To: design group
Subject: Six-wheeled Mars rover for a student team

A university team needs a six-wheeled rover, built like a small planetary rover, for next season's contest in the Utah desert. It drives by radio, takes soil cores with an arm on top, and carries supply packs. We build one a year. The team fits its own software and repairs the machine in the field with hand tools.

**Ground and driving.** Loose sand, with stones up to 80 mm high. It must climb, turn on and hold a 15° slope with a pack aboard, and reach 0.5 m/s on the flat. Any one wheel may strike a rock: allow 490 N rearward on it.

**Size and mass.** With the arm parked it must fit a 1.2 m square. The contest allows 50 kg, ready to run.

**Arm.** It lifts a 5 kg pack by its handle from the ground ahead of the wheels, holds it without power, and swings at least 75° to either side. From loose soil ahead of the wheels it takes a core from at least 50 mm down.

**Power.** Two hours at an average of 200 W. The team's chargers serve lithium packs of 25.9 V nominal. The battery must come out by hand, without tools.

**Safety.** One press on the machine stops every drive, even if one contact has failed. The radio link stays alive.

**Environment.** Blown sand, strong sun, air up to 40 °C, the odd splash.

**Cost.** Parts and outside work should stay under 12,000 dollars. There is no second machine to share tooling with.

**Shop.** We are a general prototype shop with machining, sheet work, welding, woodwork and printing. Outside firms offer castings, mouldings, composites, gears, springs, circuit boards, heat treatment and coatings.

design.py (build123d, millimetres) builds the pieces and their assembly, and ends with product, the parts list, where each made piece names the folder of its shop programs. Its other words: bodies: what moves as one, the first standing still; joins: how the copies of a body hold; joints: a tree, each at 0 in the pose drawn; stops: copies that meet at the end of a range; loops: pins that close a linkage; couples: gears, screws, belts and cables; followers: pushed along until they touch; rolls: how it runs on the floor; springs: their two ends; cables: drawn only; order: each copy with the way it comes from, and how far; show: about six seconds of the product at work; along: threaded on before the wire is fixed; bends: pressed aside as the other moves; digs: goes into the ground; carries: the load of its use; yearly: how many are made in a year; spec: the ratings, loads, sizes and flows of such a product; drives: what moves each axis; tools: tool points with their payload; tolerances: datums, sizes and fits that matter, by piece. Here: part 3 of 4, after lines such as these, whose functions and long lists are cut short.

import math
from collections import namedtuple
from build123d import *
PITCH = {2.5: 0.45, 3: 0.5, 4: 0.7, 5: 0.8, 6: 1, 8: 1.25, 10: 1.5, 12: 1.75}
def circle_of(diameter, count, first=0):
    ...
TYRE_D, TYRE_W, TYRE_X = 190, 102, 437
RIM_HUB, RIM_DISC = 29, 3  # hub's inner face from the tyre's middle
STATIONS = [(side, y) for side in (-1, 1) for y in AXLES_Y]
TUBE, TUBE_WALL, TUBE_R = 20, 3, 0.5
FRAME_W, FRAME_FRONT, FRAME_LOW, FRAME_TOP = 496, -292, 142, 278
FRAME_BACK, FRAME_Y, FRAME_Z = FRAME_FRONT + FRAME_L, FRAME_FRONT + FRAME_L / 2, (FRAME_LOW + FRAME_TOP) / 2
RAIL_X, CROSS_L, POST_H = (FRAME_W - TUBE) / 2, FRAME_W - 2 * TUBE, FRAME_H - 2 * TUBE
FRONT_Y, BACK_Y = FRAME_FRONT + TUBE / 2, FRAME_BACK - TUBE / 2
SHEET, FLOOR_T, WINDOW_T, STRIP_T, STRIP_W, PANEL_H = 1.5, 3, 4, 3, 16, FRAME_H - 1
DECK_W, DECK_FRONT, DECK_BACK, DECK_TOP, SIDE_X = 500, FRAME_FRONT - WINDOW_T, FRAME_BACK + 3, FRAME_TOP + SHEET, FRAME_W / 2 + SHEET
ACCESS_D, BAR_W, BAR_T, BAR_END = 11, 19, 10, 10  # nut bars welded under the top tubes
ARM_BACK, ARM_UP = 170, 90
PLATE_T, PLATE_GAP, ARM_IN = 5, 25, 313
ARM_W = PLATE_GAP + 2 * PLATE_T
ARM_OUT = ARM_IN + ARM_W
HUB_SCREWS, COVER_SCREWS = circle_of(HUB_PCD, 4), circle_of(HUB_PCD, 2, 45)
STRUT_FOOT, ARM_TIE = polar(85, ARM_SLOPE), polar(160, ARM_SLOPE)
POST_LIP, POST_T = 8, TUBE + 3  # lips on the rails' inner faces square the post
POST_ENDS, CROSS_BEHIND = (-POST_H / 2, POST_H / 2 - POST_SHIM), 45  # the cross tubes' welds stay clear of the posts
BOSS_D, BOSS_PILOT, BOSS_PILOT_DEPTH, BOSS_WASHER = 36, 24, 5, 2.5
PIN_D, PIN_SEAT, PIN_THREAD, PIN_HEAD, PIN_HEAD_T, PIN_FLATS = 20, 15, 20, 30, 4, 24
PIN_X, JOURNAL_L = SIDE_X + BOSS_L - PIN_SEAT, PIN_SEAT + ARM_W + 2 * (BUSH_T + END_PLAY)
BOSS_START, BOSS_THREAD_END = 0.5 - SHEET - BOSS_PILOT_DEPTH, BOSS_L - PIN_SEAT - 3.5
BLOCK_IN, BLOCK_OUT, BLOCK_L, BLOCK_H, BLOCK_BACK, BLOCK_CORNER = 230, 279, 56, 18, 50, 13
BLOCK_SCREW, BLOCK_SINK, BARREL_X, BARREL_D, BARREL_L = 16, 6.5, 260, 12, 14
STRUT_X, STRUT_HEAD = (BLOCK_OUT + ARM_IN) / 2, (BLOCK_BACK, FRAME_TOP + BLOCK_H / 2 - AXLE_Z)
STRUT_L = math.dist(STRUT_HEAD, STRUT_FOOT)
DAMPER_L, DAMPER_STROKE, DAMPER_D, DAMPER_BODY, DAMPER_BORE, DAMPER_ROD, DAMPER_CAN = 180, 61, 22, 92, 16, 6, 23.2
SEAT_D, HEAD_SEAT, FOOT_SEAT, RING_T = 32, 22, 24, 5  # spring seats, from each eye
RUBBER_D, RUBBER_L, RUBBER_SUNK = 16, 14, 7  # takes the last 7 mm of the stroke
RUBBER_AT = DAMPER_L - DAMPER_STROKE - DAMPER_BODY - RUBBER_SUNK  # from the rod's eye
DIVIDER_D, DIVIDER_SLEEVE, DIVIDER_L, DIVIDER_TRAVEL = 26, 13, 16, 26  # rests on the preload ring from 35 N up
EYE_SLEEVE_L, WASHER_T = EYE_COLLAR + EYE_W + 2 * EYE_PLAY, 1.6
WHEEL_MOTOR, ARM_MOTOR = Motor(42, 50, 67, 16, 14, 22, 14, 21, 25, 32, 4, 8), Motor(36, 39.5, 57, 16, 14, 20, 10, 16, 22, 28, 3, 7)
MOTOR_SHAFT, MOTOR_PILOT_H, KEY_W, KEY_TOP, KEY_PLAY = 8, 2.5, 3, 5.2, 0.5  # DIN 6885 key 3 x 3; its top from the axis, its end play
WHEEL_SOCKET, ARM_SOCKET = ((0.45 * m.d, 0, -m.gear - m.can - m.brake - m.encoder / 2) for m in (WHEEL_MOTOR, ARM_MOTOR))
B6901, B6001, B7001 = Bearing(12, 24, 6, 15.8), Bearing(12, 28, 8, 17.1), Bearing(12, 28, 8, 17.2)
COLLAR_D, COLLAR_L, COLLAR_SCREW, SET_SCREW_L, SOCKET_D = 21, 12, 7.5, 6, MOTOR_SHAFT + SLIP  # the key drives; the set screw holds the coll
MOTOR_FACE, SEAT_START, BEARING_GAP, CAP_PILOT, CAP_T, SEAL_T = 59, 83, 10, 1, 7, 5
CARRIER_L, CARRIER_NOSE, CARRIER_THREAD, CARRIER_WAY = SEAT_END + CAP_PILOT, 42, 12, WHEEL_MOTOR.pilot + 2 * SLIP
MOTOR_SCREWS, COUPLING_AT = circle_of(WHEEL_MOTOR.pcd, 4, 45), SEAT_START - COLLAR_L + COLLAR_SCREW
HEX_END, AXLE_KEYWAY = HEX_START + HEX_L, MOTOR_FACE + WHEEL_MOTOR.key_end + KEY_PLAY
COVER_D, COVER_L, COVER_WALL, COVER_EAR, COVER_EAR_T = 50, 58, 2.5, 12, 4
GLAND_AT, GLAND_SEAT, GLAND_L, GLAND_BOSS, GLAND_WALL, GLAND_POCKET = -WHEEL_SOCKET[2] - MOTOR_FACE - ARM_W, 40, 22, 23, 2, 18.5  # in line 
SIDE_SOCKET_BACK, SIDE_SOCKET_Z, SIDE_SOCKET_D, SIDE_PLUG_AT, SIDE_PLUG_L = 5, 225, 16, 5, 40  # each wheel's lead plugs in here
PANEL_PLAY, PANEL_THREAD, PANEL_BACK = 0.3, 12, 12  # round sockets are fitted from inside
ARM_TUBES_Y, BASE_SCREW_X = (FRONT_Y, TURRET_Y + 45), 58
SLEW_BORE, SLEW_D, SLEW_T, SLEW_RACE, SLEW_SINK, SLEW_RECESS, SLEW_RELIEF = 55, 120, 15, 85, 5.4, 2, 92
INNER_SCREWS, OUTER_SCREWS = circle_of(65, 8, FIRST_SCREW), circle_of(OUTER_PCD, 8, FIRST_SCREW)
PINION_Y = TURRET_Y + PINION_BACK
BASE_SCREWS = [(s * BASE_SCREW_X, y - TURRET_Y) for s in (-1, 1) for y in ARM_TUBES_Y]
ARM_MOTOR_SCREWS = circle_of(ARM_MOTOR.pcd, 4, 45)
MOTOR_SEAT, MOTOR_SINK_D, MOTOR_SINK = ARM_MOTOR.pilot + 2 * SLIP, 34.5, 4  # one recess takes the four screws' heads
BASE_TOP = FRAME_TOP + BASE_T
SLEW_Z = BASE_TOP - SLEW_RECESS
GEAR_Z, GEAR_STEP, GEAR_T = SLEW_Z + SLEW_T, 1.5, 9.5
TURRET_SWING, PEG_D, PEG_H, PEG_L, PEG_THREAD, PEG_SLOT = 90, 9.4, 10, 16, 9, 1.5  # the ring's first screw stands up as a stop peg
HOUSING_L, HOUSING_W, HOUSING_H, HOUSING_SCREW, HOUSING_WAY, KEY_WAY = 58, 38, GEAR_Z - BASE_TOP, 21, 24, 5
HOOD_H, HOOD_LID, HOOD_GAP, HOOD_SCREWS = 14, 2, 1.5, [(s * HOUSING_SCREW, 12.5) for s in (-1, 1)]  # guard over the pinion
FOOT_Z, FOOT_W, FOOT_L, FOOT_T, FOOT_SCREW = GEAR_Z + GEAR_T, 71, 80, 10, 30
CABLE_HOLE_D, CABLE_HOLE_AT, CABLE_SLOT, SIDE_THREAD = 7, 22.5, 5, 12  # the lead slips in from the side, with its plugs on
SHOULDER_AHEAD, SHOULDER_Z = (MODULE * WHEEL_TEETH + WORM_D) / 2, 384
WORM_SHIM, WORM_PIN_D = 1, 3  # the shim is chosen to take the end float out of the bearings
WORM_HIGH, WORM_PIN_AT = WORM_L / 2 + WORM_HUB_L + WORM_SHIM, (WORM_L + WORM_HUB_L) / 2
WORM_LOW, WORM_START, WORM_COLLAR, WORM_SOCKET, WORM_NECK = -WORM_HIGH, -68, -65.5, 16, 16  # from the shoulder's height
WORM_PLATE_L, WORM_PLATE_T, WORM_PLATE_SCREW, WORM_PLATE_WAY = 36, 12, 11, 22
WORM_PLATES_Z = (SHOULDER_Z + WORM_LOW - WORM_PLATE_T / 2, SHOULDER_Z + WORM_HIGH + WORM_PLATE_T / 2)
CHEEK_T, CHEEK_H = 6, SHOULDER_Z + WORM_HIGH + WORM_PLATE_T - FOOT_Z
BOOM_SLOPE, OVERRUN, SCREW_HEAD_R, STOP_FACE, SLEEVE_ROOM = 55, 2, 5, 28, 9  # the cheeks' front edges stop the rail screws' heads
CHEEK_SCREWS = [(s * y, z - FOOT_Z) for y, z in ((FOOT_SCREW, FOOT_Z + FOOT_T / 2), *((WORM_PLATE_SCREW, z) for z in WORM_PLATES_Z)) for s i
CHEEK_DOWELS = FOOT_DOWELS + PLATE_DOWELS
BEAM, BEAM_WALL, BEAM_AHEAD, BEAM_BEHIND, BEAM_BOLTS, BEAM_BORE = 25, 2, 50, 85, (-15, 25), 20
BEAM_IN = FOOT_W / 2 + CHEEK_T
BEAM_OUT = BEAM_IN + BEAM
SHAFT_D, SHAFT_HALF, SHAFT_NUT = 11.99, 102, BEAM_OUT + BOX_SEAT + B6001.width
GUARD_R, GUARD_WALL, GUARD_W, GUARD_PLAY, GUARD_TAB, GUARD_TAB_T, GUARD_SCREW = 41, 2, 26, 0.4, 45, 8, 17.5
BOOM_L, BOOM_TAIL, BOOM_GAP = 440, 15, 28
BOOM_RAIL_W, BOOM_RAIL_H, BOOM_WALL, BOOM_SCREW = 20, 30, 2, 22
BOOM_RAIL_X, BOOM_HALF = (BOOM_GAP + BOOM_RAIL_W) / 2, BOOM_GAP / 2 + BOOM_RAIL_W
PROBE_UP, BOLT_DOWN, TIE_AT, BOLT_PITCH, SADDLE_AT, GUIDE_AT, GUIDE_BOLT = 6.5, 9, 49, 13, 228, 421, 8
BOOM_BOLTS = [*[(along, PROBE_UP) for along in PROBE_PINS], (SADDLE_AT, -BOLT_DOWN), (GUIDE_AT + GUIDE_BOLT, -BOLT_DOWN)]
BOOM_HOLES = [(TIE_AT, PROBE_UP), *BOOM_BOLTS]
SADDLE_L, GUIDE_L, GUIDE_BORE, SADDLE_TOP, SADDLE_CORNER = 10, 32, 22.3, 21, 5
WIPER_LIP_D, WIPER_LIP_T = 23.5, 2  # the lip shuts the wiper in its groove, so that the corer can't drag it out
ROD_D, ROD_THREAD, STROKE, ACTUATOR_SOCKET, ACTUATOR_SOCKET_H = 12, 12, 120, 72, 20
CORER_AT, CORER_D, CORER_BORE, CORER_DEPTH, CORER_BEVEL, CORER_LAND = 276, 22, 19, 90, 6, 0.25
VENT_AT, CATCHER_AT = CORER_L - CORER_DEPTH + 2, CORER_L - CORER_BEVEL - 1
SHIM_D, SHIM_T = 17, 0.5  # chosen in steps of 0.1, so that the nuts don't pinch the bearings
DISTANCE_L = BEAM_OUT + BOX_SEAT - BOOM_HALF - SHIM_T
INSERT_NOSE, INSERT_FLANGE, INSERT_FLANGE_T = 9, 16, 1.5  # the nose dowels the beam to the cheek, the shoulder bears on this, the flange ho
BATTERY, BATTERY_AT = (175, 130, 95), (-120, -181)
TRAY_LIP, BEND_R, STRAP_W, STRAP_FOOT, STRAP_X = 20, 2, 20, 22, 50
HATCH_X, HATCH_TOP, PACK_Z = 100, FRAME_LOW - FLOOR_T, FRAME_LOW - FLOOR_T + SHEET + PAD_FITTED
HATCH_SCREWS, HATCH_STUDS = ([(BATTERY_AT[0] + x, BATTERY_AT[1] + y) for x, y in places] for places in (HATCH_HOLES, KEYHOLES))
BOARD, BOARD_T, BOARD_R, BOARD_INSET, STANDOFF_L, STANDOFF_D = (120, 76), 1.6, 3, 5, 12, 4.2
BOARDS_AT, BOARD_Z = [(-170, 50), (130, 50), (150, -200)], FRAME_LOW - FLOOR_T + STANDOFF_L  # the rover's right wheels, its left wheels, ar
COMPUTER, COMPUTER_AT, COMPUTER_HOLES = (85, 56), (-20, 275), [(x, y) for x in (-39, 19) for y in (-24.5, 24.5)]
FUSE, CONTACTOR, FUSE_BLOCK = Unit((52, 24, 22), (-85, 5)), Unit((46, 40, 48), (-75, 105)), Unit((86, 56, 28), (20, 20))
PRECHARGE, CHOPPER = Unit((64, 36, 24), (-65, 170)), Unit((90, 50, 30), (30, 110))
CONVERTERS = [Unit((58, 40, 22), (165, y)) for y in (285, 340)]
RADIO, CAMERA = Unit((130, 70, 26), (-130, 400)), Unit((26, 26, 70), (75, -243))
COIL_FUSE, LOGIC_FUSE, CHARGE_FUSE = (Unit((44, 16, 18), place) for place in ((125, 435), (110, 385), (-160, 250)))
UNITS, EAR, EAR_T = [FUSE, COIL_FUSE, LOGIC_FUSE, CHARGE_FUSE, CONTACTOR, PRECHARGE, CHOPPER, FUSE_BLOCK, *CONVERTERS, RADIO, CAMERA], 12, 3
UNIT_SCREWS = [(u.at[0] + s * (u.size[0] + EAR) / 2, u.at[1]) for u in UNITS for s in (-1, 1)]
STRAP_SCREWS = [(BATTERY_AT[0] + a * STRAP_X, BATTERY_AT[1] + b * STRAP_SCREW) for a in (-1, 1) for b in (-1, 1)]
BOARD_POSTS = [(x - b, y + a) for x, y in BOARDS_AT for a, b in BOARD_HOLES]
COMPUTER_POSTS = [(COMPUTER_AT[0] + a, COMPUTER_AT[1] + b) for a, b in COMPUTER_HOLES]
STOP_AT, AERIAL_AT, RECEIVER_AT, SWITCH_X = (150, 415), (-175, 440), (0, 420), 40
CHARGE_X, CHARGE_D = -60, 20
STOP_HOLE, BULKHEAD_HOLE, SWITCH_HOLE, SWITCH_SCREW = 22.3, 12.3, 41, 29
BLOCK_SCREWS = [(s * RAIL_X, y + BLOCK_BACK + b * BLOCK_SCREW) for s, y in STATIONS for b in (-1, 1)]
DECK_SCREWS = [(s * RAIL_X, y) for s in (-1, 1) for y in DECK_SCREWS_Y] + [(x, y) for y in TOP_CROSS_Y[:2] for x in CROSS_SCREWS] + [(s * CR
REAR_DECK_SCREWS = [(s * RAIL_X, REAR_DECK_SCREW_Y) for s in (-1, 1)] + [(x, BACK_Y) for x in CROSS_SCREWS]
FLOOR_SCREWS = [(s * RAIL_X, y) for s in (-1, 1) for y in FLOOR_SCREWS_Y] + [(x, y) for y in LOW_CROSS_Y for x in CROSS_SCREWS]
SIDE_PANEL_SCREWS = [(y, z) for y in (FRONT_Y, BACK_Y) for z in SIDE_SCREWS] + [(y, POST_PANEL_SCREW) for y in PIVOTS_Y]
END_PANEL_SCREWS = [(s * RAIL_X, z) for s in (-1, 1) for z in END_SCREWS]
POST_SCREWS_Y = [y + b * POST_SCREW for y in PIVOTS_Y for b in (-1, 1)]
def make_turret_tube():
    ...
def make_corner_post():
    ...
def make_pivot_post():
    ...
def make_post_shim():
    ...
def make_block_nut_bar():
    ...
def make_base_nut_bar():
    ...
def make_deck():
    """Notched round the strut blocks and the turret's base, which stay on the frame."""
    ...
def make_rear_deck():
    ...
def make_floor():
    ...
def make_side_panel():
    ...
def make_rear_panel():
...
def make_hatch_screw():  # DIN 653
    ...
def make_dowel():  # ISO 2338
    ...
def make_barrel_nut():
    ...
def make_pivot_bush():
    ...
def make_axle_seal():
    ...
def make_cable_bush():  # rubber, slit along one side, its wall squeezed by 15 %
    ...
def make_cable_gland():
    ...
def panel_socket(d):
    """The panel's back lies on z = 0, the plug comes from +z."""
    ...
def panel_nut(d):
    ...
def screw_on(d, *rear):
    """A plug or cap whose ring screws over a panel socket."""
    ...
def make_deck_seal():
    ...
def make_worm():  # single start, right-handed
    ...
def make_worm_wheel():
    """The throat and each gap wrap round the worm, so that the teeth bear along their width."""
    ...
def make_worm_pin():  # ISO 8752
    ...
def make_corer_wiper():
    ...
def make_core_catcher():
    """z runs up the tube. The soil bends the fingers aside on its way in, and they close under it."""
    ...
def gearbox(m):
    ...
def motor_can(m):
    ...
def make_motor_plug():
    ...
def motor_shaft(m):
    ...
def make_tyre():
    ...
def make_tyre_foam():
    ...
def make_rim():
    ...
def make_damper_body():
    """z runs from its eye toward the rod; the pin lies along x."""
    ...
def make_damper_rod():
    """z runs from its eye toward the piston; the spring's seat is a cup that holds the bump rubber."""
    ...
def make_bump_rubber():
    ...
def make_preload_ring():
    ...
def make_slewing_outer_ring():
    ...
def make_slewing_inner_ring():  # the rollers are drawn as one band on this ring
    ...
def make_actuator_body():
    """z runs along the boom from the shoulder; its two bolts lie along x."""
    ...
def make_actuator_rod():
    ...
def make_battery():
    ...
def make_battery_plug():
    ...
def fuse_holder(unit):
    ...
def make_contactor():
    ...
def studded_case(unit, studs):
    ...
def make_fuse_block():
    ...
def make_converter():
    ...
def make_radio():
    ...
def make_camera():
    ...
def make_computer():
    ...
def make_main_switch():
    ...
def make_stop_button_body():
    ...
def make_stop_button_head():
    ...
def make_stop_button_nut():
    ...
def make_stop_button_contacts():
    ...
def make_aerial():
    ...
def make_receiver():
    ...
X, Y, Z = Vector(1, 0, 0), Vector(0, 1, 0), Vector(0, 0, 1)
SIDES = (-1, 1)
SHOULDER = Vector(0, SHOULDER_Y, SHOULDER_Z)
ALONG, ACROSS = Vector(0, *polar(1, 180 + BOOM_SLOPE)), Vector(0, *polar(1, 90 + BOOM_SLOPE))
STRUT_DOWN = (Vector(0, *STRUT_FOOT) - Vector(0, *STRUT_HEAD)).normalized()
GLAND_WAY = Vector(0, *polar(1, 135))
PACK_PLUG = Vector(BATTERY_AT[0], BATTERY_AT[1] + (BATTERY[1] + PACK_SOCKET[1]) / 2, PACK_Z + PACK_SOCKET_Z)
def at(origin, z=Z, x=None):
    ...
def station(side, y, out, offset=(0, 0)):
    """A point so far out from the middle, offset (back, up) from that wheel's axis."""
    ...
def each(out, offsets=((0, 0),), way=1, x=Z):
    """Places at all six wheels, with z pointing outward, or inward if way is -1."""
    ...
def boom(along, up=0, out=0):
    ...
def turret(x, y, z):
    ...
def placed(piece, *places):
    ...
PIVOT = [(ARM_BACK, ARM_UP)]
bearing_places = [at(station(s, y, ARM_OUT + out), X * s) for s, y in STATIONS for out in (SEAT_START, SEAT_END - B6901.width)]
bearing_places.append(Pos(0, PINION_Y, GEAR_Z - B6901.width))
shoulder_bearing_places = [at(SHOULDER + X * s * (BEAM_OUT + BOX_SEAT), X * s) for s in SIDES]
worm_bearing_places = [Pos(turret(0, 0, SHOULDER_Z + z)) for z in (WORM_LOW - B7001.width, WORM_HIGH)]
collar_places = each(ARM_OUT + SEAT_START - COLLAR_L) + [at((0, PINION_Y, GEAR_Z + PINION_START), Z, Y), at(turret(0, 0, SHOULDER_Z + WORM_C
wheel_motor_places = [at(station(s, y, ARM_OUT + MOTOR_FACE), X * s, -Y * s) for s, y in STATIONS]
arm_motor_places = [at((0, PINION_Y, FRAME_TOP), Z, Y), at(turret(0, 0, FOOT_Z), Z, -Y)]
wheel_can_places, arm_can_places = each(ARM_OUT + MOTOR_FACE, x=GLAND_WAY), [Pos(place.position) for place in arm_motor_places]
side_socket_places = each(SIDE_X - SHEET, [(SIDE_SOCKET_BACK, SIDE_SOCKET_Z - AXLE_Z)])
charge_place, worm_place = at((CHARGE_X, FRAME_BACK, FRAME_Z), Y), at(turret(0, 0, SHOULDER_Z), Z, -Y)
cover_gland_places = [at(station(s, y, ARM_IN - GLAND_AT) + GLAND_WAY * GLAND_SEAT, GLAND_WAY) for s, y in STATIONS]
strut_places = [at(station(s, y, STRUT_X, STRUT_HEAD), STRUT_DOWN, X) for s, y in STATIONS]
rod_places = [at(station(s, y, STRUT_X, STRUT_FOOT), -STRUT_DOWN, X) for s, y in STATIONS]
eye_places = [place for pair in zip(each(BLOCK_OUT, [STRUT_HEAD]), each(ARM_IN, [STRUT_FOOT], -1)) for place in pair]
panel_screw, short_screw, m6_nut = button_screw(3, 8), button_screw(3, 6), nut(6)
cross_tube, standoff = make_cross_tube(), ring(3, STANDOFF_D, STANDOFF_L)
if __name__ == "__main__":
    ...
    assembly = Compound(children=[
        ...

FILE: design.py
        *placed(make_turret_tube(), [Pos(0, y, FRAME_TOP - TUBE / 2) for y in ARM_TUBES_Y]),  # Turret tube
        *placed(make_corner_post(), [at((s * RAIL_X, y, FRAME_Z), Y * e, Z * s * e) for s in SIDES for e, y in zip(SIDES, (FRONT_Y, BACK_Y))]),  # Corner post
        *placed(make_pivot_post(), [at((s * FRAME_W / 2, y + ARM_BACK, FRAME_Z), X * s, Y * s) for s, y in STATIONS]),  # Pivot post
        *placed(make_post_shim(), [at((s * RAIL_X, y + ARM_BACK, FRAME_Z + POST_ENDS[1]), Z, Y) for s, y in STATIONS]),  # Post shim
        *placed(cap_screw(6, 16), [at((s * RAIL_X, y, FRAME_Z + e * (POST_H / 2 + TUBE_WALL)), Z * e) for e in SIDES for s in SIDES for y in POST_SCREWS_Y]),  # Post screw
        Pos(0, 0, FRAME_TOP) * make_deck(),  # Deck-1
        Pos(0, 0, FRAME_TOP) * make_rear_deck(),  # Rear deck-1
        *placed(panel_screw, [Pos(x, y, DECK_TOP) for x, y in DECK_SCREWS + REAR_DECK_SCREWS]),  # Deck screw
        Pos(0, 0, FRAME_LOW - FLOOR_T) * make_floor(),  # Floor-1
        *placed(panel_screw, [at((x, y, FRAME_LOW - FLOOR_T), -Z) for x, y in FLOOR_SCREWS]),  # Floor screw
        *placed(make_side_panel(), [at((x, 0, FRAME_Z), X) for x in (-SIDE_X, SIDE_X - SHEET)]),  # Side panel
        *placed(panel_screw, [at((s * SIDE_X, y, FRAME_Z + z), X * s) for s in SIDES for y, z in SIDE_PANEL_SCREWS]),  # Side screw
        at((0, FRAME_BACK + SHEET, FRAME_Z), -Y) * make_rear_panel(),  # Rear panel-1
        *placed(panel_screw, [at((x, FRAME_BACK + SHEET, FRAME_Z + z), Y) for x, z in END_PANEL_SCREWS]),  # Rear screw
        at((0, FRAME_FRONT, FRAME_Z), -Y) * make_window(),  # Window-1
        *placed(make_window_strip(), [at((s * RAIL_X, FRAME_FRONT - WINDOW_T, FRAME_Z), -Y) for s in SIDES]),  # Window strip
        *placed(button_screw(3, 12), [at((x, FRAME_FRONT - WINDOW_T - STRIP_T, FRAME_Z + z), -Y) for x, z in END_PANEL_SCREWS]),  # Window screw
        *placed(panel_socket(SIDE_SOCKET_D), side_socket_places),  # Side socket
        *placed(panel_nut(SIDE_SOCKET_D), [p * Pos(0, 0, SHEET) for p in side_socket_places]),  # Side socket nut
        *placed(screw_on(SIDE_SOCKET_D, (17, SIDE_PLUG_L - 10), (11, SIDE_PLUG_L)), [p * Pos(0, 0, SIDE_PLUG_AT) for p in side_socket_places]),  # Side plug
        charge_place * panel_socket(CHARGE_D),  # Charge socket-1
        charge_place * Pos(0, 0, SHEET) * panel_nut(CHARGE_D),  # Charge socket nut-1
        charge_place * Pos(0, 0, SIDE_PLUG_AT) * screw_on(CHARGE_D),  # Charge cap-1
        *placed(make_cable_gland(), cover_gland_places),  # Cable gland
        *placed(nut(12, thin=True), [p * Pos(0, 0, -GLAND_WALL - 6) * Rot(0, 0, 30) for p in cover_gland_places], [Pos(*p, FRAME_TOP - 6) for p in (AERIAL_AT, RECEIVER_AT)]),  # Bulkhead nut

        *placed(make_clinch_nut(), [Pos(x, y, FRAME_LOW) for x, y in HATCH_SCREWS]),  # Hatch nut
        Pos(*BATTERY_AT, HATCH_TOP - FLOOR_T) * make_battery_hatch(),  # Battery hatch-1
        *placed(make_hatch_stud(), [at((x, y, HATCH_TOP), -Z) for x, y in HATCH_STUDS]),  # Hatch stud
        *placed(make_hatch_screw(), [at((x, y, HATCH_TOP - FLOOR_T), -Z) for x, y in HATCH_SCREWS]),  # Hatch screw
        Pos(*BATTERY_AT, HATCH_TOP) * make_battery_tray(),  # Battery tray-1
        *placed(make_battery_pad(), [Pos(BATTERY_AT[0] + s * STRAP_X, BATTERY_AT[1], HATCH_TOP + SHEET) for s in SIDES]),  # Battery pad
        Pos(*BATTERY_AT, PACK_Z) * make_battery(),  # Battery-1
        Pos(PACK_PLUG) * make_battery_plug(),  # Battery plug-1
        *placed(make_battery_strap(), [at((BATTERY_AT[0] + s * STRAP_X, BATTERY_AT[1], HATCH_TOP + SHEET), Z, Y) for s in SIDES]),  # Battery strap
        *placed(short_screw, [Pos(x, y, HATCH_TOP + 2 * SHEET) for x, y in STRAP_SCREWS]),  # Strap screw
        *placed(short_screw, [Pos(x, y, FRAME_LOW + EAR_T) for x, y in UNIT_SCREWS]),  # Unit screw
        *placed(standoff, [Pos(x, y, FRAME_LOW - FLOOR_T) for x, y in BOARD_POSTS]),  # Board standoff

        *placed(make_drive_board(), [at((x, y, BOARD_Z), Z, Y) for x, y in BOARDS_AT[:2]]),  # Drive board
        at((*BOARDS_AT[2], BOARD_Z), Z, Y) * make_arm_board(),  # Arm board-1
        *placed(panel_screw, [Pos(x, y, BOARD_Z + BOARD_T) for x, y in BOARD_POSTS]),  # Board screw
        *placed(ring(2.5, STANDOFF_D, STANDOFF_L), [Pos(x, y, FRAME_LOW - FLOOR_T) for x, y in COMPUTER_POSTS]),  # Computer standoff
        Pos(*COMPUTER_AT, BOARD_Z) * make_computer(),  # Computer-1
        *placed(button_screw(2.5, 6), [Pos(x, y, BOARD_Z + BOARD_T) for x, y in COMPUTER_POSTS]),  # Computer screw
        Pos(*FUSE.at, FRAME_LOW) * fuse_holder(FUSE),  # Main fuse-1
        Pos(*COIL_FUSE.at, FRAME_LOW) * fuse_holder(COIL_FUSE),  # Coil fuse-1
        Pos(*LOGIC_FUSE.at, FRAME_LOW) * fuse_holder(LOGIC_FUSE),  # Logic fuse-1
        Pos(*CHARGE_FUSE.at, FRAME_LOW) * fuse_holder(CHARGE_FUSE),  # Charge fuse-1
        Pos(*PRECHARGE.at, FRAME_LOW) * studded_case(PRECHARGE, 5),  # Precharge unit-1
        Pos(*CHOPPER.at, FRAME_LOW) * studded_case(CHOPPER, 2),  # Brake chopper-1
        Pos(*CONTACTOR.at, FRAME_LOW) * make_contactor(),  # Contactor-1
        Pos(*FUSE_BLOCK.at, FRAME_LOW) * make_fuse_block(),  # Fuse block-1
        Pos(*CONVERTERS[0].at, FRAME_LOW) * make_converter(),  # Converter 5 V-1
        Pos(*CONVERTERS[1].at, FRAME_LOW) * make_converter(),  # Converter 12 V-1
        Pos(*RADIO.at, FRAME_LOW) * make_radio(),  # Radio-1
        Pos(*CAMERA.at, FRAME_LOW) * make_camera(),  # Camera-1
        at((SWITCH_X, FRAME_BACK + SHEET, FRAME_Z), Y) * make_main_switch(),  # Main switch-1
        *placed(button_screw(4, 12), [at((SWITCH_X + s * SWITCH_SCREW, FRAME_BACK + SHEET + 4, FRAME_Z), Y) for s in SIDES]),  # Switch screw
        *placed(nut(4), [at((SWITCH_X + s * SWITCH_SCREW, FRAME_BACK, FRAME_Z), -Y) for s in SIDES]),  # Switch nut
        Pos(*STOP_AT, DECK_TOP) * make_stop_button_body(),  # Stop button body-1
        Pos(*STOP_AT, DECK_TOP) * make_stop_button_head(),  # Stop button head-1
        Pos(*STOP_AT, FRAME_TOP + 2) * make_stop_button_nut(),  # Stop button nut-1
        Pos(*STOP_AT, DECK_TOP) * make_stop_button_contacts(),  # Stop button contacts-1
        Pos(*AERIAL_AT, DECK_TOP) * make_aerial(),  # Aerial-1
        Pos(*RECEIVER_AT, DECK_TOP) * make_receiver(),  # Satellite receiver-1

        *placed(make_strut_block(), [at((s * RAIL_X, y + BLOCK_BACK, FRAME_TOP), Z, X * s) for s, y in STATIONS]),  # Strut block
        *placed(make_block_nut_bar(), [at((s * RAIL_X, y + BLOCK_BACK, FRAME_TOP - TUBE - BAR_T), Z, Y) for s, y in STATIONS]),  # Block nut bar
        *placed(cap_screw(6, 40), [Pos(x, y, FRAME_TOP + BLOCK_H - BLOCK_SINK) for x, y in BLOCK_SCREWS]),  # Block screw
        *placed(make_barrel_nut(), [Pos(station(s, y, BARREL_X, STRUT_HEAD)) for s, y in STATIONS]),  # Barrel nut
        *placed(make_pivot_boss(), each(SIDE_X, PIVOT)),  # Pivot boss
        *placed(ring(13, 24, BOSS_WASHER), each(FRAME_W / 2 - POST_T, PIVOT, -1)),  # Boss washer
        *placed(cap_screw(12, 40), each(FRAME_W / 2 - POST_T - BOSS_WASHER, PIVOT, -1)),  # Boss screw
        *placed(make_pivot_pin(), each(PIN_X, PIVOT)),  # Pivot pin
        *placed(make_arm_plate(), [at(station(s, y, out + PLATE_T / 2) - X * PLATE_T / 2, X) for s, y in STATIONS for out in (ARM_OUT - PLATE_T, ARM_IN)]),  # Arm plate
        *placed(make_pivot_sleeve(), each(ARM_IN, PIVOT)),  # Pivot sleeve
        *placed(make_pivot_bush(), [p for pair in zip(each(ARM_IN, PIVOT, -1), each(ARM_OUT, PIVOT)) for p in pair]),  # Pivot bush
        *placed(make_arm_spacer(), each(ARM_IN + PLATE_T, [*HUB_SCREWS, STRUT_FOOT, ARM_TIE])),  # Arm spacer
        *placed(cap_screw(6, 45), each(ARM_IN, [*HUB_SCREWS, ARM_TIE], -1)),  # Arm screw
        *placed(m6_nut, each(ARM_OUT, [ARM_TIE, STRUT_FOOT])),  # Arm nut
        *placed(make_damper_body(), strut_places),  # Damper body
        *placed(make_damper_rod(), rod_places),  # Damper rod
        *placed(make_bump_rubber(), [p * Pos(0, 0, RUBBER_AT) for p in rod_places]),  # Bump rubber
        *placed(make_preload_ring(), [p * Pos(0, 0, HEAD_SEAT) for p in strut_places]),  # Preload ring
        *placed(make_helper_spring(), [p * Pos(0, 0, HEAD_SEAT) for p in strut_places]),  # Helper spring
        *placed(make_spring_divider(), [p * Pos(0, 0, HEAD_SEAT) for p in strut_places]),  # Spring divider
        *placed(make_strut_spring(), [p * Pos(0, 0, HEAD_SEAT + DIVIDER_L) for p in strut_places]),  # Strut spring
        *placed(make_eye_sleeve(), eye_places),  # Eye sleeve
        *placed(ring(6.4, 12, WASHER_T), [p * Pos(0, 0, EYE_SLEEVE_L) for p in eye_places]),  # Eye washer
        *placed(cap_screw(6, 50), each(BLOCK_OUT + EYE_SLEEVE_L + WASHER_T, [STRUT_HEAD])),  # Strut head screw
        *placed(cap_screw(6, 70), each(ARM_IN - EYE_SLEEVE_L - WASHER_T, [STRUT_FOOT], -1)),  # Strut foot screw

        *placed(make_wheel_carrier(), each(ARM_OUT)),  # Wheel carrier
        *placed(gearbox(WHEEL_MOTOR), wheel_motor_places),  # Wheel gearbox
        *placed(motor_can(WHEEL_MOTOR), wheel_can_places),  # Wheel motor
        *placed(make_motor_plug(), [p * at(WHEEL_SOCKET, X) for p in wheel_can_places], [p * at(ARM_SOCKET, X) for p in arm_can_places]),  # Motor plug
        *placed(motor_shaft(WHEEL_MOTOR), each(ARM_OUT + MOTOR_FACE)),  # Wheel motor shaft
        *placed(cap_screw(4, 60), each(ARM_OUT + CARRIER_L + CAP_T, MOTOR_SCREWS)),  # Wheel motor screw
        *placed(make_motor_cover(), each(ARM_IN, way=-1, x=GLAND_WAY)),  # Motor cover
        *placed(button_screw(4, 8), each(ARM_IN - COVER_EAR_T, COVER_SCREWS, -1)),  # Cover screw
        *placed(button_screw(6, 8), [Pos(station(s, y, ARM_OUT + COUPLING_AT, (0, CARRIER_NOSE / 2))) for s, y in STATIONS]),  # Carrier plug
        *placed(inner_ring(B6901), bearing_places),  # Bearing inner ring
        *placed(outer_ring(B6901), bearing_places),  # Bearing outer ring
        *placed(make_bearing_spacer(), each(ARM_OUT + SEAT_START + B6901.width)),  # Bearing spacer
        *placed(make_bearing_cap(), each(ARM_OUT + CARRIER_L)),  # Bearing cap
        *placed(make_axle_seal(), each(ARM_OUT + CARRIER_L + CAP_T - SEAL_T)),  # Axle seal
        *placed(make_axle(), each(ARM_OUT)),  # Axle
        *placed(make_drive_collar(), collar_places),  # Drive collar
        *placed(set_screw(4, SET_SCREW_L), [p * Location((MOTOR_SHAFT / 2 + SET_SCREW_L, 0, COLLAR_SCREW), (0, 90, 0)) for p in collar_places]),  # Collar screw
        *placed(make_rim(), each(TYRE_X)),  # Rim
        *placed(make_tyre_foam(), each(TYRE_X)),  # Tyre foam
        *placed(make_tyre(), [at(station(s, y, TYRE_X), X) for s, y in STATIONS]),  # Tyre
        *placed(nut(12), each(ARM_OUT + HEX_END + RIM_DISC)),  # Wheel nut

        Pos(turret(0, 0, FRAME_TOP)) * make_base_plate(),  # Base plate-1
        Pos(turret(0, 0, FRAME_TOP)) * make_deck_seal(),  # Deck seal-1
        *placed(make_base_nut_bar(), [Pos(0, y, FRAME_TOP - TUBE - BAR_T) for y in ARM_TUBES_Y]),  # Base nut bar
        *placed(cap_screw(6, 40), [Pos(turret(x, y, BASE_TOP)) for x, y in BASE_SCREWS]),  # Base screw
        *placed(gearbox(ARM_MOTOR), arm_motor_places),  # Arm gearbox
        *placed(motor_can(ARM_MOTOR), arm_can_places),  # Arm motor
        *placed(motor_shaft(ARM_MOTOR), arm_motor_places),  # Arm motor shaft
        *placed(cap_screw(3, 12), [p * Pos(x, y, FOOT_T - MOTOR_SINK) for p in arm_motor_places for x, y in ARM_MOTOR_SCREWS]),  # Arm motor screw
        Pos(0, PINION_Y, BASE_TOP) * make_pinion_housing(),  # Pinion housing-1
        *placed(cap_screw(4, 20), [Pos(s * HOUSING_SCREW, PINION_Y, GEAR_Z) for s in SIDES]),  # Housing screw
        at((0, PINION_Y, GEAR_Z), Z, Y) * make_turret_pinion(),  # Turret pinion-1
        Pos(0, PINION_Y, GEAR_Z) * make_pinion_guard(),  # Pinion guard-1
        *placed(button_screw(3, 20), [Pos(x, PINION_Y + y, GEAR_Z + HOOD_H) for x, y in HOOD_SCREWS]),  # Pinion guard screw
        Pos(turret(0, 0, SLEW_Z)) * make_slewing_outer_ring(),  # Slewing outer ring-1
        Pos(turret(0, 0, SLEW_Z)) * make_slewing_inner_ring(),  # Slewing inner ring-1
        *placed(cap_screw(5, 16), [Pos(turret(x, y, GEAR_Z - SLEW_SINK)) for x, y in OUTER_SCREWS[1:]]),  # Slewing screw
        Pos(turret(*OUTER_SCREWS[0], GEAR_Z - SLEW_SINK)) * make_stop_peg(),  # Stop peg-1
        Pos(turret(0, 0, GEAR_Z)) * make_turret_gear(),  # Turret gear-1
        Pos(turret(0, 0, FOOT_Z)) * make_turret_foot(),  # Turret foot-1
        Pos(turret(0, CABLE_HOLE_AT, FOOT_Z + FOOT_T)) * make_cable_bush(),  # Cable bush-1
        *placed(cap_screw(5, 30), [Pos(turret(x, y, FOOT_Z + FOOT_T)) for x, y in INNER_SCREWS]),  # Foot screw
        *placed(make_turret_cheek(), [at(turret(x, 0, FOOT_Z), X) for x in (-BEAM_IN, BEAM_IN - CHEEK_T)]),  # Turret cheek
        *placed(cap_screw(5, 16), [at(turret(s * BEAM_IN, y, FOOT_Z + z), X * s) for s in SIDES for y, z in CHEEK_SCREWS]),  # Cheek screw
        *placed(make_dowel(), [at(turret(s * BEAM_IN, y, FOOT_Z + z), -X * s) for s in SIDES for y, z in CHEEK_DOWELS]),  # Cheek dowel
        *placed(make_worm_plate(), Pos(turret(0, 0, SHOULDER_Z + WORM_LOW)), at(turret(0, 0, SHOULDER_Z + WORM_HIGH), -Z, -X)),  # Worm plate
        *placed(inner_ring(B7001), worm_bearing_places),  # Worm bearing inner ring
        *placed(outer_ring(B7001), worm_bearing_places),  # Worm bearing outer ring
        worm_place * make_worm_shaft(),  # Worm shaft-1
        worm_place * make_worm(),  # Worm-1
        worm_place * Location((0, 0, WORM_PIN_AT), (0, 90, 0)) * make_worm_pin(),  # Worm pin-1
        worm_place * Pos(0, 0, WORM_HIGH - WORM_SHIM) * ring(12.05, SHIM_D, WORM_SHIM),  # Worm shim-1
        *placed(make_worm_guard(), [at(SHOULDER, X * s) for s in SIDES]),  # Worm guard
        *placed(make_guard_insert(), [at(turret(s * GUARD_SCREW, -WORM_PLATE_L / 2 - GUARD_TAB_T, z), -Y) for s in SIDES for z in WORM_PLATES_Z]),  # Guard insert
        at(turret(0, WORM_PLATE_L / 2, sum(WORM_PLATES_Z) / 2), Y) * make_worm_cover(),  # Worm cover-1
        *placed(cap_screw(3, 45), [at(turret(s * GUARD_SCREW, WORM_PLATE_L / 2 + SHEET, z), Y) for s in SIDES for z in WORM_PLATES_Z]),  # Guard screw
        *placed(make_shoulder_beam(), [at(SHOULDER + X * s * (BEAM_IN + BEAM / 2), X) for s in SIDES]),  # Shoulder beam
        *placed(make_beam_insert(), [at(turret(s * (BEAM_IN + BEAM / 2), y, SHOULDER_Z), X * s) for s in SIDES for y in BEAM_BOLTS]),  # Beam insert
        *placed(cap_screw(6, 40), [at(turret(s * (BEAM_OUT + INSERT_FLANGE_T), y, SHOULDER_Z), X * s) for s in SIDES for y in BEAM_BOLTS]),  # Beam screw
        *placed(make_beam_nut(), [at(turret(s * FOOT_W / 2, y, SHOULDER_Z), -X * s) for s in SIDES for y in BEAM_BOLTS]),  # Beam nut
        *placed(make_shoulder_housing(), [at(SHOULDER + X * s * BEAM_OUT, X * s) for s in SIDES]),  # Shoulder housing
        *placed(inner_ring(B6001), shoulder_bearing_places),  # Shoulder bearing inner ring
        *placed(outer_ring(B6001), shoulder_bearing_places),  # Shoulder bearing outer ring

        at(SHOULDER, X) * make_shoulder_shaft(),  # Shoulder shaft-1
        *placed(ring(12.05, SHIM_D, SHIM_T), [at(boom(0, 0, s * (BOOM_HALF + DISTANCE_L)), X * s) for s in SIDES]),  # Shoulder shim
        *placed(make_shoulder_sleeve(), [at(boom(0, 0, s * BOOM_HALF), X * s) for s in SIDES]),  # Shoulder sleeve
        *placed(nut(10), [at(boom(0, 0, s * SHAFT_NUT), X * s) for s in SIDES]),  # Shoulder nut
        at(SHOULDER, -X, ALONG) * make_worm_wheel(),  # Worm wheel-1
        *placed(make_boom_rail(), [at(boom(0, 0, s * BOOM_RAIL_X), -X, ALONG) for s in SIDES]),  # Boom rail
        *placed(make_shaft_insert(), [at(boom(0, 0, s * BOOM_RAIL_X), X) for s in SIDES]),  # Shaft insert
        *placed(make_rail_insert(), [at(boom(BOOM_SCREW, 0, s * BOOM_RAIL_X), X) for s in SIDES]),  # Rail insert
        *placed(make_bolt_insert(), [at(boom(along, up, s * BOOM_RAIL_X), X) for s in SIDES for along, up in BOOM_HOLES]),  # Bolt insert
        *placed(cap_screw(6, 30), [at(boom(BOOM_SCREW, 0, s * BOOM_HALF), X * s) for s in SIDES]),  # Rail screw
        at(boom(TIE_AT), ALONG) * make_boom_tie(),  # Boom tie-1
        *placed(cap_screw(5, 30), [at(boom(TIE_AT, PROBE_UP, s * BOOM_HALF), X * s) for s in SIDES]),  # Tie screw
        at(boom(SADDLE_AT), ALONG) * make_actuator_saddle(),  # Actuator saddle-1
        at(boom(GUIDE_AT), -ALONG, -X) * make_corer_guide(),  # Corer guide-1
        at(boom(GUIDE_AT + GUIDE_L / 2 - WIPER_LIP_T, PROBE_UP), -ALONG) * make_corer_wiper(),  # Corer wiper-1
        *placed(cap_screw(5, 80), [at(boom(along, up, BOOM_HALF), X) for along, up in BOOM_BOLTS]),  # Boom bolt
        *placed(nut(5), [at(boom(along, up, -BOOM_HALF), -X) for along, up in BOOM_BOLTS]),  # Boom nut
        at(boom(0, PROBE_UP), ALONG) * make_actuator_body(),  # Actuator body-1
        at(boom(0, PROBE_UP), ALONG) * make_actuator_rod(),  # Actuator rod-1
        at(boom(CORER_AT, PROBE_UP), ALONG) * make_soil_corer(),  # Soil corer-1
        at(boom(CORER_AT + CATCHER_AT, PROBE_UP), -ALONG) * make_core_catcher(),  # Core catcher-1
    ])


# ---------------------------------------------------------------- the product

ALU, SHEET_ALU, STAINLESS = "aluminium 6061-T6", "aluminium 5052-H32", "stainless steel 303"
WHEELS = [f"{place} {side}" for side in ("right", "left") for place in ("front", "middle", "rear")]  # as the rover faces
PER_WHEEL = {"Arm plate": 2, "Pivot bush": 2, "Arm spacer": 6, "Arm screw": 5, "Arm nut": 2, "Eye sleeve": 2, "Eye washer": 2, "Wheel motor screw": 4, "Cover screw": 2, "Bearing inner ring": 2, "Bearing outer ring": 2}


def some(name, first, last=None):
    return [f"{name}-{n}" for n in range(first, (last or first) + 1)]


def ones(*names):
    return [f"{name}-1" for name in names]


def pairs(*names):
    return [copy for name in names for copy in some(name, 1, 2)]


def of(k, *names):
    """The copies of these pieces at wheel k."""
    return [copy for name in names for n in [PER_WHEEL.get(name, 1)] for copy in some(name, k * n + 1, k * n + n)]


def one(k, name, n=0):
    return of(k, name)[n]


def bearing(n, name="Bearing"):
    return [f"{name} inner ring-{n}", f"{name} outer ring-{n}"]


def made(material, finish="aluminium", **more):
    return {"material": material, "finish": finish, **more}


def bought(name, material=None, finish=None, grams=None, **more):
    return {"bought": name, **{key: value for key, value in (("material", material), ("finish", finish), ("grams", grams)) if value}, **more}


def thread(d, start, end, male=False, pitch=None):
    return {"male": male, "d": d, "pitch": pitch or PITCH[d], "from": start, "to": end}


def on_axis(d, start, end, male=False, pitch=None):
    return [thread(d, (0, 0, start), (0, 0, end), male, pitch)]


def face_threads(m):
    return [thread(m.screw, (x, y, 0), (x, y, -m.deep)) for x, y in circle_of(m.pcd, 4, 45)]


def put(copies, way=None, travel=60, **more):
    return {"put": [copies] if isinstance(copies, str) else copies, **({"from": way, "travel": travel} if way else {}), **more}


def group(name, *steps):
    return {"group": name, "steps": list(steps)}


def arm_angle(strut):
    """How far the arm has swung up when its strut is this long."""
    foot, head = (Vector(*p) - Vector(ARM_BACK, ARM_UP) for p in (STRUT_FOOT, STRUT_HEAD))
    opening = lambda length: math.degrees(math.acos((foot.length**2 + head.length**2 - length**2) / (2 * foot.length * head.length)))
    return round(opening(STRUT_L) - opening(strut), 2)


DROOP, BUMP, RIDGE = (arm_angle(DAMPER_L - closed) for closed in (0, DAMPER_STROKE, DAMPER_STROKE - RUBBER_L + RUBBER_SUNK))
LIFT = [-OVERRUN, BOOM_SLOPE + 90 + OVERRUN]
WHEEL_DRIVE = "planetary gear motor 42 mm, 24 V, 71:1, 80 rpm, 3.7 N m, keyed shaft, encoder, power-off brake 0.06 N m 3 W"
ARM_DRIVE = "planetary gear motor 36 mm, 24 V, 100:1, 60 rpm, 3 N m, keyed shaft, encoder, power-off brake 0.04 N m 3 W"
SHOULDER_BEARING = "deep groove ball bearing 6001 2RS, 12 x 28 x 8, static 2.4 kN"
WORM_BEARING = "angular contact ball bearing 7001 AC 2RS, 12 x 28 x 8, 25 degrees, static 2.8 kN"
SIDE_SOCKET, CHARGE_SOCKET = "circular panel socket M16, 8 contacts, 5 A, IP67, with leads", "circular panel socket M20, 2 contacts, 10 A, IP67"
DAMPER = "oil damper for a coil spring, 180 between eyes, stroke 61, with bump rubber"
TYRE = "model-truck tyre 190 x 102, chevron tread, with its foam insert"
SLEWING = "bolted crossed roller bearing 55 x 120 x 15, sealed on both sides, static 29.5 kN"
ACTUATOR = "in-line electric linear actuator 24 V, 150 N, 10 mm/s, stroke 120, with end switches, encoder and socket"
STOP = "emergency stop button 22 mm, 40 mm head, twist release, 2 NC"

MADE = {
    "Bottom rail": made(ALU), "Top rail": made(ALU), "Cross tube": made(ALU), "Turret tube": made(ALU), "Corner post": made(ALU), "Pivot post": made(ALU), "Post shim": made(SHEET_ALU),
    "Block nut bar": made(ALU), "Base nut bar": made(ALU),
    "Deck": made(SHEET_ALU, "white paint"), "Rear deck": made(SHEET_ALU, "white paint"), "Floor": made(SHEET_ALU), "Side panel": made(SHEET_ALU), "Rear panel": made(SHEET_ALU),
    "Window": made("acrylic", "clear"), "Window strip": made("acetal (POM)", "black plastic"),
    "Battery hatch": made(SHEET_ALU), "Battery tray": made(SHEET_ALU), "Battery strap": made(SHEET_ALU), "Drive board": made("FR4", "green"), "Arm board": made("FR4", "green"),
    "Battery pad": made("foam", "black foam"),  # closed-cell EPDM with a self-adhesive back
    "Strut block": made(ALU), "Arm plate": made(ALU), "Pivot sleeve": made(ALU), "Arm spacer": made(ALU),
    "Pivot boss": made(ALU, threads=on_axis(12, BOSS_START, BOSS_THREAD_END)),
    "Pivot pin": made(STAINLESS, "stainless steel", threads=on_axis(12, -PIN_THREAD, -3, True)),
    "Eye sleeve": made(STAINLESS, "stainless steel"), "Strut spring": made("spring steel", "blackened steel"),
    "Helper spring": made("spring steel", "blackened steel"), "Spring divider": made("acetal (POM)", "black plastic"),
    "Wheel carrier": made(ALU), "Bearing spacer": made(ALU), "Bearing cap": made(ALU), "Motor cover": made("PA12", "black plastic"),
    "Axle": made(STAINLESS, "stainless steel"), "Drive collar": made(STAINLESS, "stainless steel"),
    "Base plate": made(ALU), "Pinion housing": made(ALU), "Turret pinion": made("steel C45", "blackened steel"), "Turret gear": made("aluminium 7075-T6", "dark grey anodised aluminium"),
    "Pinion guard": made("PA12", "black plastic"), "Stop peg": made(STAINLESS, "stainless steel", threads=on_axis(5, -PEG_L, PEG_THREAD - PEG_L, True)), "Worm cover": made(SHEET_ALU),
    "Turret foot": made(ALU), "Turret cheek": made(ALU), "Worm plate": made(ALU), "Worm shaft": made("steel C45", "blackened steel"), "Worm guard": made("PA12", "black plastic"),
    "Shoulder beam": made(ALU, "white paint"), "Shoulder housing": made(ALU, "#3a4240 anodised aluminium"),
    "Shoulder shaft": made("alloy steel 42CrMo4", "blackened steel"), "Shoulder sleeve": made(STAINLESS, "stainless steel"),
    "Boom rail": made(ALU), "Boom tie": made(ALU), "Actuator saddle": made(ALU), "Corer guide": made("acetal (POM)", "black plastic"), "Soil corer": made("steel C45", "blackened steel"),
    **{f"{name} insert": made(STAINLESS, "stainless steel") for name in ("Beam", "Rail", "Bolt", "Shaft")},
}
STANDARD = {
    "ISO4762 M3x12": ["Arm motor screw"], "ISO4762 M3x45": ["Guard screw"], "ISO4762 M4x20": ["Housing screw"], "ISO4762 M4x60": ["Wheel motor screw"],
    "ISO4762 M5x16": ["Slewing screw", "Cheek screw"], "ISO4762 M5x30": ["Foot screw", "Tie screw"], "ISO4762 M5x80": ["Boom bolt"],
    "ISO4762 M6x16": ["Post screw"], "ISO4762 M6x30": ["Rail screw"], "ISO4762 M6x40": ["Beam screw", "Block screw", "Base screw"],
    "ISO4762 M6x45": ["Arm screw"], "ISO4762 M6x50": ["Strut head screw"], "ISO4762 M6x70": ["Strut foot screw"], "ISO4762 M12x40": ["Boss screw"],
    "ISO7380 M2.5x6": ["Computer screw"], "ISO7380 M3x6": ["Unit screw", "Strap screw"], "ISO7380 M3x12": ["Window screw"], "ISO7380 M3x20": ["Pinion guard screw"],
    "ISO7380 M3x8": ["Deck screw", "Floor screw", "Side screw", "Rear screw", "Board screw"],
    "ISO7380 M4x8": ["Cover screw"], "ISO7380 M4x12": ["Switch screw"], "ISO7380 M6x8": ["Carrier plug"],
    "ISO4026 M4x6": ["Collar screw"], "ISO2338 4x12": ["Cheek dowel"], "INSERT M3x6": ["Guard insert"], "ISO7089 M6": ["Eye washer"], "ISO7089 M12": ["Boss washer"], "CLINCH M4": ["Hatch nut"],
    "ISO10511 M4": ["Switch nut"], "ISO7040 M5": ["Boom nut"], "ISO7040 M6": ["Arm nut"], "ISO7040 M10": ["Shoulder nut"], "ISO10511 M12x1": ["Wheel nut"], "ISO4035 M12x1.5": ["Bulkhead nut"],
    "BEARING 6901": ["Bearing inner ring", "Bearing outer ring"],
    "STANDOFF M3x12": ["Board standoff"], "STANDOFF M2.5x12": ["Computer standoff"], "GLAND M12": ["Cable gland"],
}
UNITS_BOUGHT = {
    "Shoulder shim": bought("shim ring 12 x 17 x 0.5, steel", "steel", "steel", 0.5),
    "Beam nut": bought("serrated flange nut M6, class 8, zinc plated, DIN 6923", "steel, class 8", "zinc steel", 3.8, threads=on_axis(6, 0, 6)),
    "Worm shim": bought("shim ring 12 x 17 x 1, steel", "steel", "steel", 0.9),
    "Worm": bought("worm, module 1.5, single start, right hand, pitch diameter 25, bore 12, hardened and ground", "alloy steel 42CrMo4", "ground steel", 102),
    "Worm wheel": bought("throated worm wheel, module 1.5, 50 teeth, for centre distance 50, hub finish-bored 12 and tapped M6", "phosphor bronze", "bronze", 820, threads=[thread(6, (BOOM_SCREW, 0, -BOOM_GAP / 2), (BOOM_SCREW, 0, BOOM_GAP / 2))]),
    "Worm pin": bought("slotted spring pin ISO 8752 3 x 20, heavy duty, 6.32 kN", "spring steel", "oiled spring steel", 0.7, flexible=True),
    "Worm bearing inner ring": bought(WORM_BEARING, "bearing steel", "ground steel", 7),
    "Worm bearing outer ring": bought(WORM_BEARING, "bearing steel", "ground steel", 14),
    "Shoulder bearing inner ring": bought(SHOULDER_BEARING, "bearing steel", "ground steel", 7),
    "Shoulder bearing outer ring": bought(SHOULDER_BEARING, "bearing steel", "ground steel", 14),
    "Core catcher": bought("basket core catcher for a 19 mm bore, eight fingers", "PP", "white plastic", 0.3, flexible=True),
    "Corer wiper": bought("wiper ring 22 x 25 x 3, nbr", "rubber NBR", "black rubber", 0.4),
    "Bump rubber": bought(DAMPER, "rubber NR", "black rubber", 2.3),
    "Deck seal": bought("self-adhesive foam tape 4 x 3, closed-cell EPDM", "foam", "grey foam", 0.8),
    "Hatch stud": bought("slotted pan head screw with shoulder DIN 923 M3 x 3", "stainless steel 303", "stainless steel", 1, threads=on_axis(3, -4.5, 0, True)),
    "Hatch screw": bought("knurled thumb screw M4 x 10, low, head 16 x 3.5", "stainless steel 303", "stainless steel", 6.3, threads=on_axis(4, -10, 0, True)),
    "Side socket": bought(SIDE_SOCKET, "zinc alloy, nickel plated", "nickel", 12, threads=on_axis(SIDE_SOCKET_D, 0, PANEL_THREAD, True, 0.75)),

    "Side socket nut": bought(SIDE_SOCKET, "brass, nickel plated", "nickel", 2, threads=on_axis(SIDE_SOCKET_D, 0, 2.5, pitch=0.75)),
    "Side plug": bought("circular cable plug M16, 8 pins, 5 A, IP67, with cable clamp", "PA6", "black plastic", 18, threads=on_axis(SIDE_SOCKET_D, 0, PANEL_THREAD - SIDE_PLUG_AT, pitch=0.75)),
    "Charge socket": bought(CHARGE_SOCKET, "PA6", "black plastic", 10, threads=on_axis(CHARGE_D, 0, PANEL_THREAD, True, 1)),
    "Charge socket nut": bought(CHARGE_SOCKET, "PA6", "black plastic", 1, threads=on_axis(CHARGE_D, 0, 2.5, pitch=1)),
    "Charge cap": bought("screw cap for an M20 panel socket", "PA6", "black plastic", 3, threads=on_axis(CHARGE_D, 0, PANEL_THREAD - SIDE_PLUG_AT, pitch=1)),
    "Motor plug": bought("latching crimp plug, 8 ways, 5 A", "PA6", "black plastic", 2),
    "Battery plug": bought("XT90 plug with sheath", "PA6", "yellow plastic", 12),
    "Barrel nut": bought("cross dowel barrel nut M6, 12 x 14, slotted, black", "steel", "blackened steel", 9, threads=[thread(6, (-BARREL_D / 2, 0, 0), (BARREL_D / 2, 0, 0))]),
    "Pivot bush": bought("flanged plain bush 20 x 23 x 16.5, flange 30, plastic", "filled pa6 with solid lubricant", "dark grey plastic", 3.1),
    "Cable bush": bought("slit flanged rubber cable sleeve for a 7 mm hole and a 5 mm cable, 10 long", "rubber EPDM", "black rubber", 0.3),
    "Axle seal": bought("rotary shaft seal 15 x 24 x 5, type A, nbr", "rubber NBR", "black rubber", 3),
    "Damper body": bought(DAMPER, "aluminium", "dark grey anodised aluminium", 80, threads=on_axis(DAMPER_D, 11, 30, True, 1)),
    "Damper rod": bought(DAMPER, "steel", "chrome", 50),
    "Preload ring": bought("spring preload ring M22 x 1 for a coil-over damper", "aluminium", "aluminium", 6, threads=on_axis(DAMPER_D, -RING_T, 0, pitch=1)),
    "Wheel gearbox": bought(WHEEL_DRIVE, "steel and zinc", "steel", 350, threads=face_threads(WHEEL_MOTOR)),
    "Wheel motor": bought(WHEEL_DRIVE, "zinc steel", "black paint", 432),
    "Wheel motor shaft": bought(WHEEL_DRIVE, "steel C45", "steel", 12),
    "Arm gearbox": bought(ARM_DRIVE, "steel and zinc", "steel", 182, threads=face_threads(ARM_MOTOR)),
    "Arm motor": bought(ARM_DRIVE, "zinc steel", "grey zinc steel", 287),
    "Arm motor shaft": bought(ARM_DRIVE, "steel C45", "steel", 11),
    "Rim": bought("model-truck rim 104 x 86, 17 mm hexagon, plated", "PA6", "chrome", 130),
    "Tyre": bought(TYRE, "rubber NR", "black rubber", 560),
    "Tyre foam": bought(TYRE, "foam", "grey foam", 50),
    "Slewing outer ring": bought(SLEWING, "bearing steel", "ground steel", 631),
    "Slewing inner ring": bought(SLEWING, "bearing steel", "ground steel", 369, threads=[thread(5, (x, y, SLEW_T), (x, y, 0)) for x, y in INNER_SCREWS]),
    "Actuator body": bought(ACTUATOR, "aluminium", "black paint", 240),
    "Actuator rod": bought(ACTUATOR, "stainless steel", "blackened steel", 60, threads=on_axis(8, CORER_AT, CORER_AT + ROD_THREAD, True)),
    "Battery": bought("lithium polymer battery 25.9 V 20 Ah, 60 A, in a hard case, with protection and balancing board, thermistor and XT90 socket", "ABS", "#66799a plastic", 3700),
    "Main fuse": bought("bolt-down fuse 40 A 58 V in its holder", "PA6", "black plastic", 45),
    **{f"{name} fuse": bought(f"blade fuse {amps} A 32 V in its holder", "PA6", "black plastic", 20) for name, amps in (("Coil", 3), ("Logic", 5), ("Charge", 10))},
    "Precharge unit": bought("pre-charge relay module 24 V, 22 ohm, which closes the contactor at 95 % of the battery's voltage", "PA6", "black plastic", 70),
    "Brake chopper": bought("brake chopper 30.5 V with resistor, 2 ohm, 100 W on a metal plate", "aluminium", "aluminium", 210),
    "Contactor": bought("contactor 50 A, coil 24 V (18 to 32) 2 W with suppressor", "PA6", "black plastic", 190),
    "Fuse block": bought("blade fuse block 32 V 100 A, five ways with negative bus, 15 A and 5 A fuses", "PA6", "black plastic", 160),
    "Converter 5 V": bought("dc-dc converter 24 V to 5 V, 5 A, potted, fused", "aluminium", "aluminium", 90),
    "Converter 12 V": bought("dc-dc converter 24 V to 12 V, 3 A, potted, fused", "aluminium", "aluminium", 90),
    "Computer": bought("single-board computer 5 V 6 W, holes 58 x 49", "FR4", "green plastic", 55),
    "Radio": bought("network radio 2.4 GHz, 12 V 6 W", "aluminium", "light grey paint", 260),
    "Camera": bought("USB camera 5 V 1 W on its foot", "ABS", "black plastic", 55),
    "Aerial": bought("whip aerial 2.4 GHz, bulkhead M12 x 1.5", "glass fibre", "black plastic", 40, threads=on_axis(12, -12, 0, True, 1.5)),
    "Satellite receiver": bought("satellite receiver with inertial unit, serial, 5 V 0.5 W, bulkhead M12 x 1.5", "ASA", "white plastic", 50, threads=on_axis(12, -12, 0, True, 1.5)),
    "Main switch": bought("battery isolator switch 48 V 100 A, rotary", "PA6", "red plastic", 130),
    "Stop button body": bought(STOP, "pa6", "yellow plastic", 14, threads=on_axis(22, -13, -0.5, True, 1.5)),
    "Stop button head": bought(STOP, "pa6", "red plastic", 14),
    "Stop button nut": bought(STOP, "pa6", "grey plastic", 4, threads=on_axis(22, -8, -2, pitch=1.5)),
    "Stop button contacts": bought(STOP, "pa6", "grey plastic", 17),
}

bodies = {"body": ones("Deck")}
joints, loops, stops, springs, followers, drives, joins, corner_steps = [], [], [], [], [], [], [], []
for k, (name, (s, y)) in enumerate(zip(WHEELS, STATIONS)):
    arm, wheel, damper, rod, divider, out = f"{name} arm", f"{name} wheel", f"{name} damper", f"{name} damper rod", f"{name} spring divider", X * s
    head, foot = (station(s, y, STRUT_X, eye) for eye in (STRUT_HEAD, STRUT_FOOT))
    bodies[arm] = of(k, "Arm plate", "Pivot sleeve", "Pivot bush", "Arm spacer", "Arm screw", "Arm nut", "Strut foot screw", "Wheel carrier", "Wheel gearbox", "Wheel motor", "Wheel motor screw", "Motor cover", "Cover screw",
                     "Carrier plug", "Bearing outer ring", "Bearing spacer", "Bearing cap", "Axle seal", "Motor plug", "Cable gland", "Bulkhead nut") + [one(k, "Eye sleeve", 1), one(k, "Eye washer", 1)]
    bodies[wheel] = of(k, "Axle", "Wheel motor shaft", "Bearing inner ring", "Drive collar", "Collar screw", "Rim", "Tyre foam", "Tyre", "Wheel nut")
    bodies[damper], bodies[divider], bodies[rod] = of(k, "Damper body", "Preload ring", "Helper spring"), of(k, "Spring divider", "Strut spring"), of(k, "Damper rod", "Bump rubber")
    joints += [
        {"name": arm, "type": "hinge", "on": "body", "moves": arm, "at": station(s, y, ARM_IN + ARM_W / 2, (ARM_BACK, ARM_UP)), "axis": -X, "range": [DROOP, BUMP]},
        {"name": wheel, "type": "hinge", "on": arm, "moves": wheel, "at": station(s, y, TYRE_X), "axis": X},
        {"name": damper, "type": "hinge", "on": "body", "moves": damper, "at": head, "axis": X},
        {"name": rod, "type": "slide", "on": damper, "moves": rod, "at": foot, "axis": STRUT_DOWN},
        {"name": divider, "type": "slide", "on": damper, "moves": divider, "at": head + STRUT_DOWN * HEAD_SEAT, "axis": STRUT_DOWN, "range": [0, DIVIDER_TRAVEL]}]
    loops.append({"between": [rod, arm], "at": foot, "axis": X})
    stops += [{"joint": arm, "at": end, "between": of(k, "Damper rod", "Damper body")} for end in (DROOP, BUMP)]
    stops += [{"joint": divider, "at": end, "between": of(k, "Spring divider", seat)} for end, seat in ((0, "Preload ring"), (DIVIDER_TRAVEL, "Damper body"))]
    springs += [{"copy": one(k, "Helper spring"), "from": [damper, head + STRUT_DOWN * HEAD_SEAT], "to": [divider, head + STRUT_DOWN * (HEAD_SEAT + DIVIDER_SLEEVE)]},
                {"copy": one(k, "Strut spring"), "from": [divider, head + STRUT_DOWN * (HEAD_SEAT + DIVIDER_L)], "to": [rod, foot - STRUT_DOWN * FOOT_SEAT]}]
    followers.append({"joint": divider, "between": of(k, "Strut spring", "Damper rod"), "toward": 1})
    drives.append({"joint": wheel, "by": of(k, "Wheel gearbox", "Wheel motor shaft"), "rated": 3.7, "peak": 6.1, "speed": 480, "brake": True})  # peak at the 4.6 A limit; speed without load
    joins += [[copy, one(k, "Pivot sleeve"), "press"] for copy in of(k, "Arm plate", "Pivot bush")]
    joins += [[copy, one(k, "Axle"), "press"] for copy in of(k, "Bearing inner ring")]
    joins += [[*of(k, "Axle seal", "Bearing cap"), "press"], [*of(k, "Tyre", "Rim"), "glue"], [*of(k, "Motor plug", "Wheel motor"), "press"]]
    corner_steps += [
        group(f"{name} axle", put(of(k, "Bearing cap")), put(of(k, "Axle seal"), out, 10), put(of(k, "Axle"), out, 65), put(bearing(2 * k + 2), -out, 50), put(of(k, "Bearing spacer"), -out, 45),
              put(bearing(2 * k + 1), -out, 30), put(of(k, "Drive collar"), -out, 25)),
        group(f"{name} strut", put(of(k, "Damper body", "Damper rod", "Bump rubber")), put(of(k, "Strut spring"), -STRUT_DOWN, 150),
              put(of(k, "Spring divider"), -STRUT_DOWN, 55), put(of(k, "Helper spring"), -STRUT_DOWN, 50), put(of(k, "Preload ring"), -STRUT_DOWN, 35),
              put(one(k, "Eye sleeve"), -out, 25), put(one(k, "Eye sleeve", 1), out, 25)),
        group(f"{name} cover", put(of(k, "Motor cover")), put(of(k, "Bulkhead nut"), path=[-GLAND_WAY * 34, out * 65]), put(of(k, "Cable gland"), GLAND_WAY, 15)),
        group(arm, put(of(k, "Wheel carrier")), put(f"@{name} axle", out, 50), put(of(k, "Wheel gearbox", "Wheel motor", "Wheel motor shaft"), -out, 120), put(of(k, "Wheel motor screw"), out, 65),
              put(of(k, "Collar screw"), Z, 40), put(of(k, "Carrier plug"), Z, 30), put(one(k, "Arm plate"), -out, 95), put(of(k, "Pivot sleeve", "Arm spacer"), -out, 90), put(one(k, "Arm plate", 1), -out, 65),
              put(of(k, "Arm screw"), -out, 50), put(one(k, "Arm nut"), out, 15), put(one(k, "Pivot bush"), -out, 20), put(one(k, "Pivot bush", 1), out, 20),
              put(of(k, "Motor plug"), GLAND_WAY, 15), put(f"@{name} cover", -out, 60), put(of(k, "Cover screw"), -out, 60),
              put(f"@{name} strut", -out, 50), put(one(k, "Eye washer", 1), -out, 20), put(of(k, "Strut foot screw"), -out, 75), put(one(k, "Arm nut", 1), out, 15)),
        put(f"@{arm}", out, 60), put(of(k, "Pivot pin"), out, 80), put(one(k, "Eye washer"), out, 20), put(of(k, "Strut head screw"), out, 55), put(of(k, "Side plug"), out, 15),
        group(wheel, put(of(k, "Tyre", "Tyre foam")), put(of(k, "Rim"), out, 110)),
        put(f"@{wheel}", out, 110), put(of(k, "Wheel nut"), out, 25)]

bodies["turret pinion"] = ones("Turret pinion", "Arm motor shaft") + ["Drive collar-7", "Collar screw-7", "Bearing inner ring-13"]
bodies["turret"] = (ones("Turret gear", "Slewing inner ring", "Turret foot", "Cable bush", "Worm cover") + pairs("Turret cheek", "Worm plate", "Worm bearing outer ring", "Shoulder bearing outer ring", "Worm guard", "Shoulder beam", "Shoulder housing") + ["Arm gearbox-2", "Arm motor-2", "Motor plug-8"]
                    + some("Arm motor screw", 5, 8) + some("Foot screw", 1, 8) + some("Cheek screw", 1, 12) + some("Cheek dowel", 1, 8)
                    + [copy for name in ("Beam insert", "Beam screw", "Beam nut", "Guard insert", "Guard screw") for copy in some(name, 1, 4)])
bodies["worm"] = ones("Worm", "Worm shaft", "Worm pin", "Worm shim") + ["Arm motor shaft-2", "Drive collar-8", "Collar screw-8"] + pairs("Worm bearing inner ring")
bodies["boom"] = (pairs("Boom rail", "Shaft insert", "Rail insert", "Rail screw", "Tie screw", "Shoulder shim", "Shoulder sleeve", "Shoulder bearing inner ring", "Shoulder nut") + ones("Shoulder shaft", "Worm wheel", "Boom tie", "Actuator saddle", "Corer guide", "Corer wiper", "Actuator body")
                  + some("Bolt insert", 1, 10) + some("Boom bolt", 1, 4) + some("Boom nut", 1, 4))
bodies["corer"] = ones("Soil corer", "Core catcher", "Actuator rod")
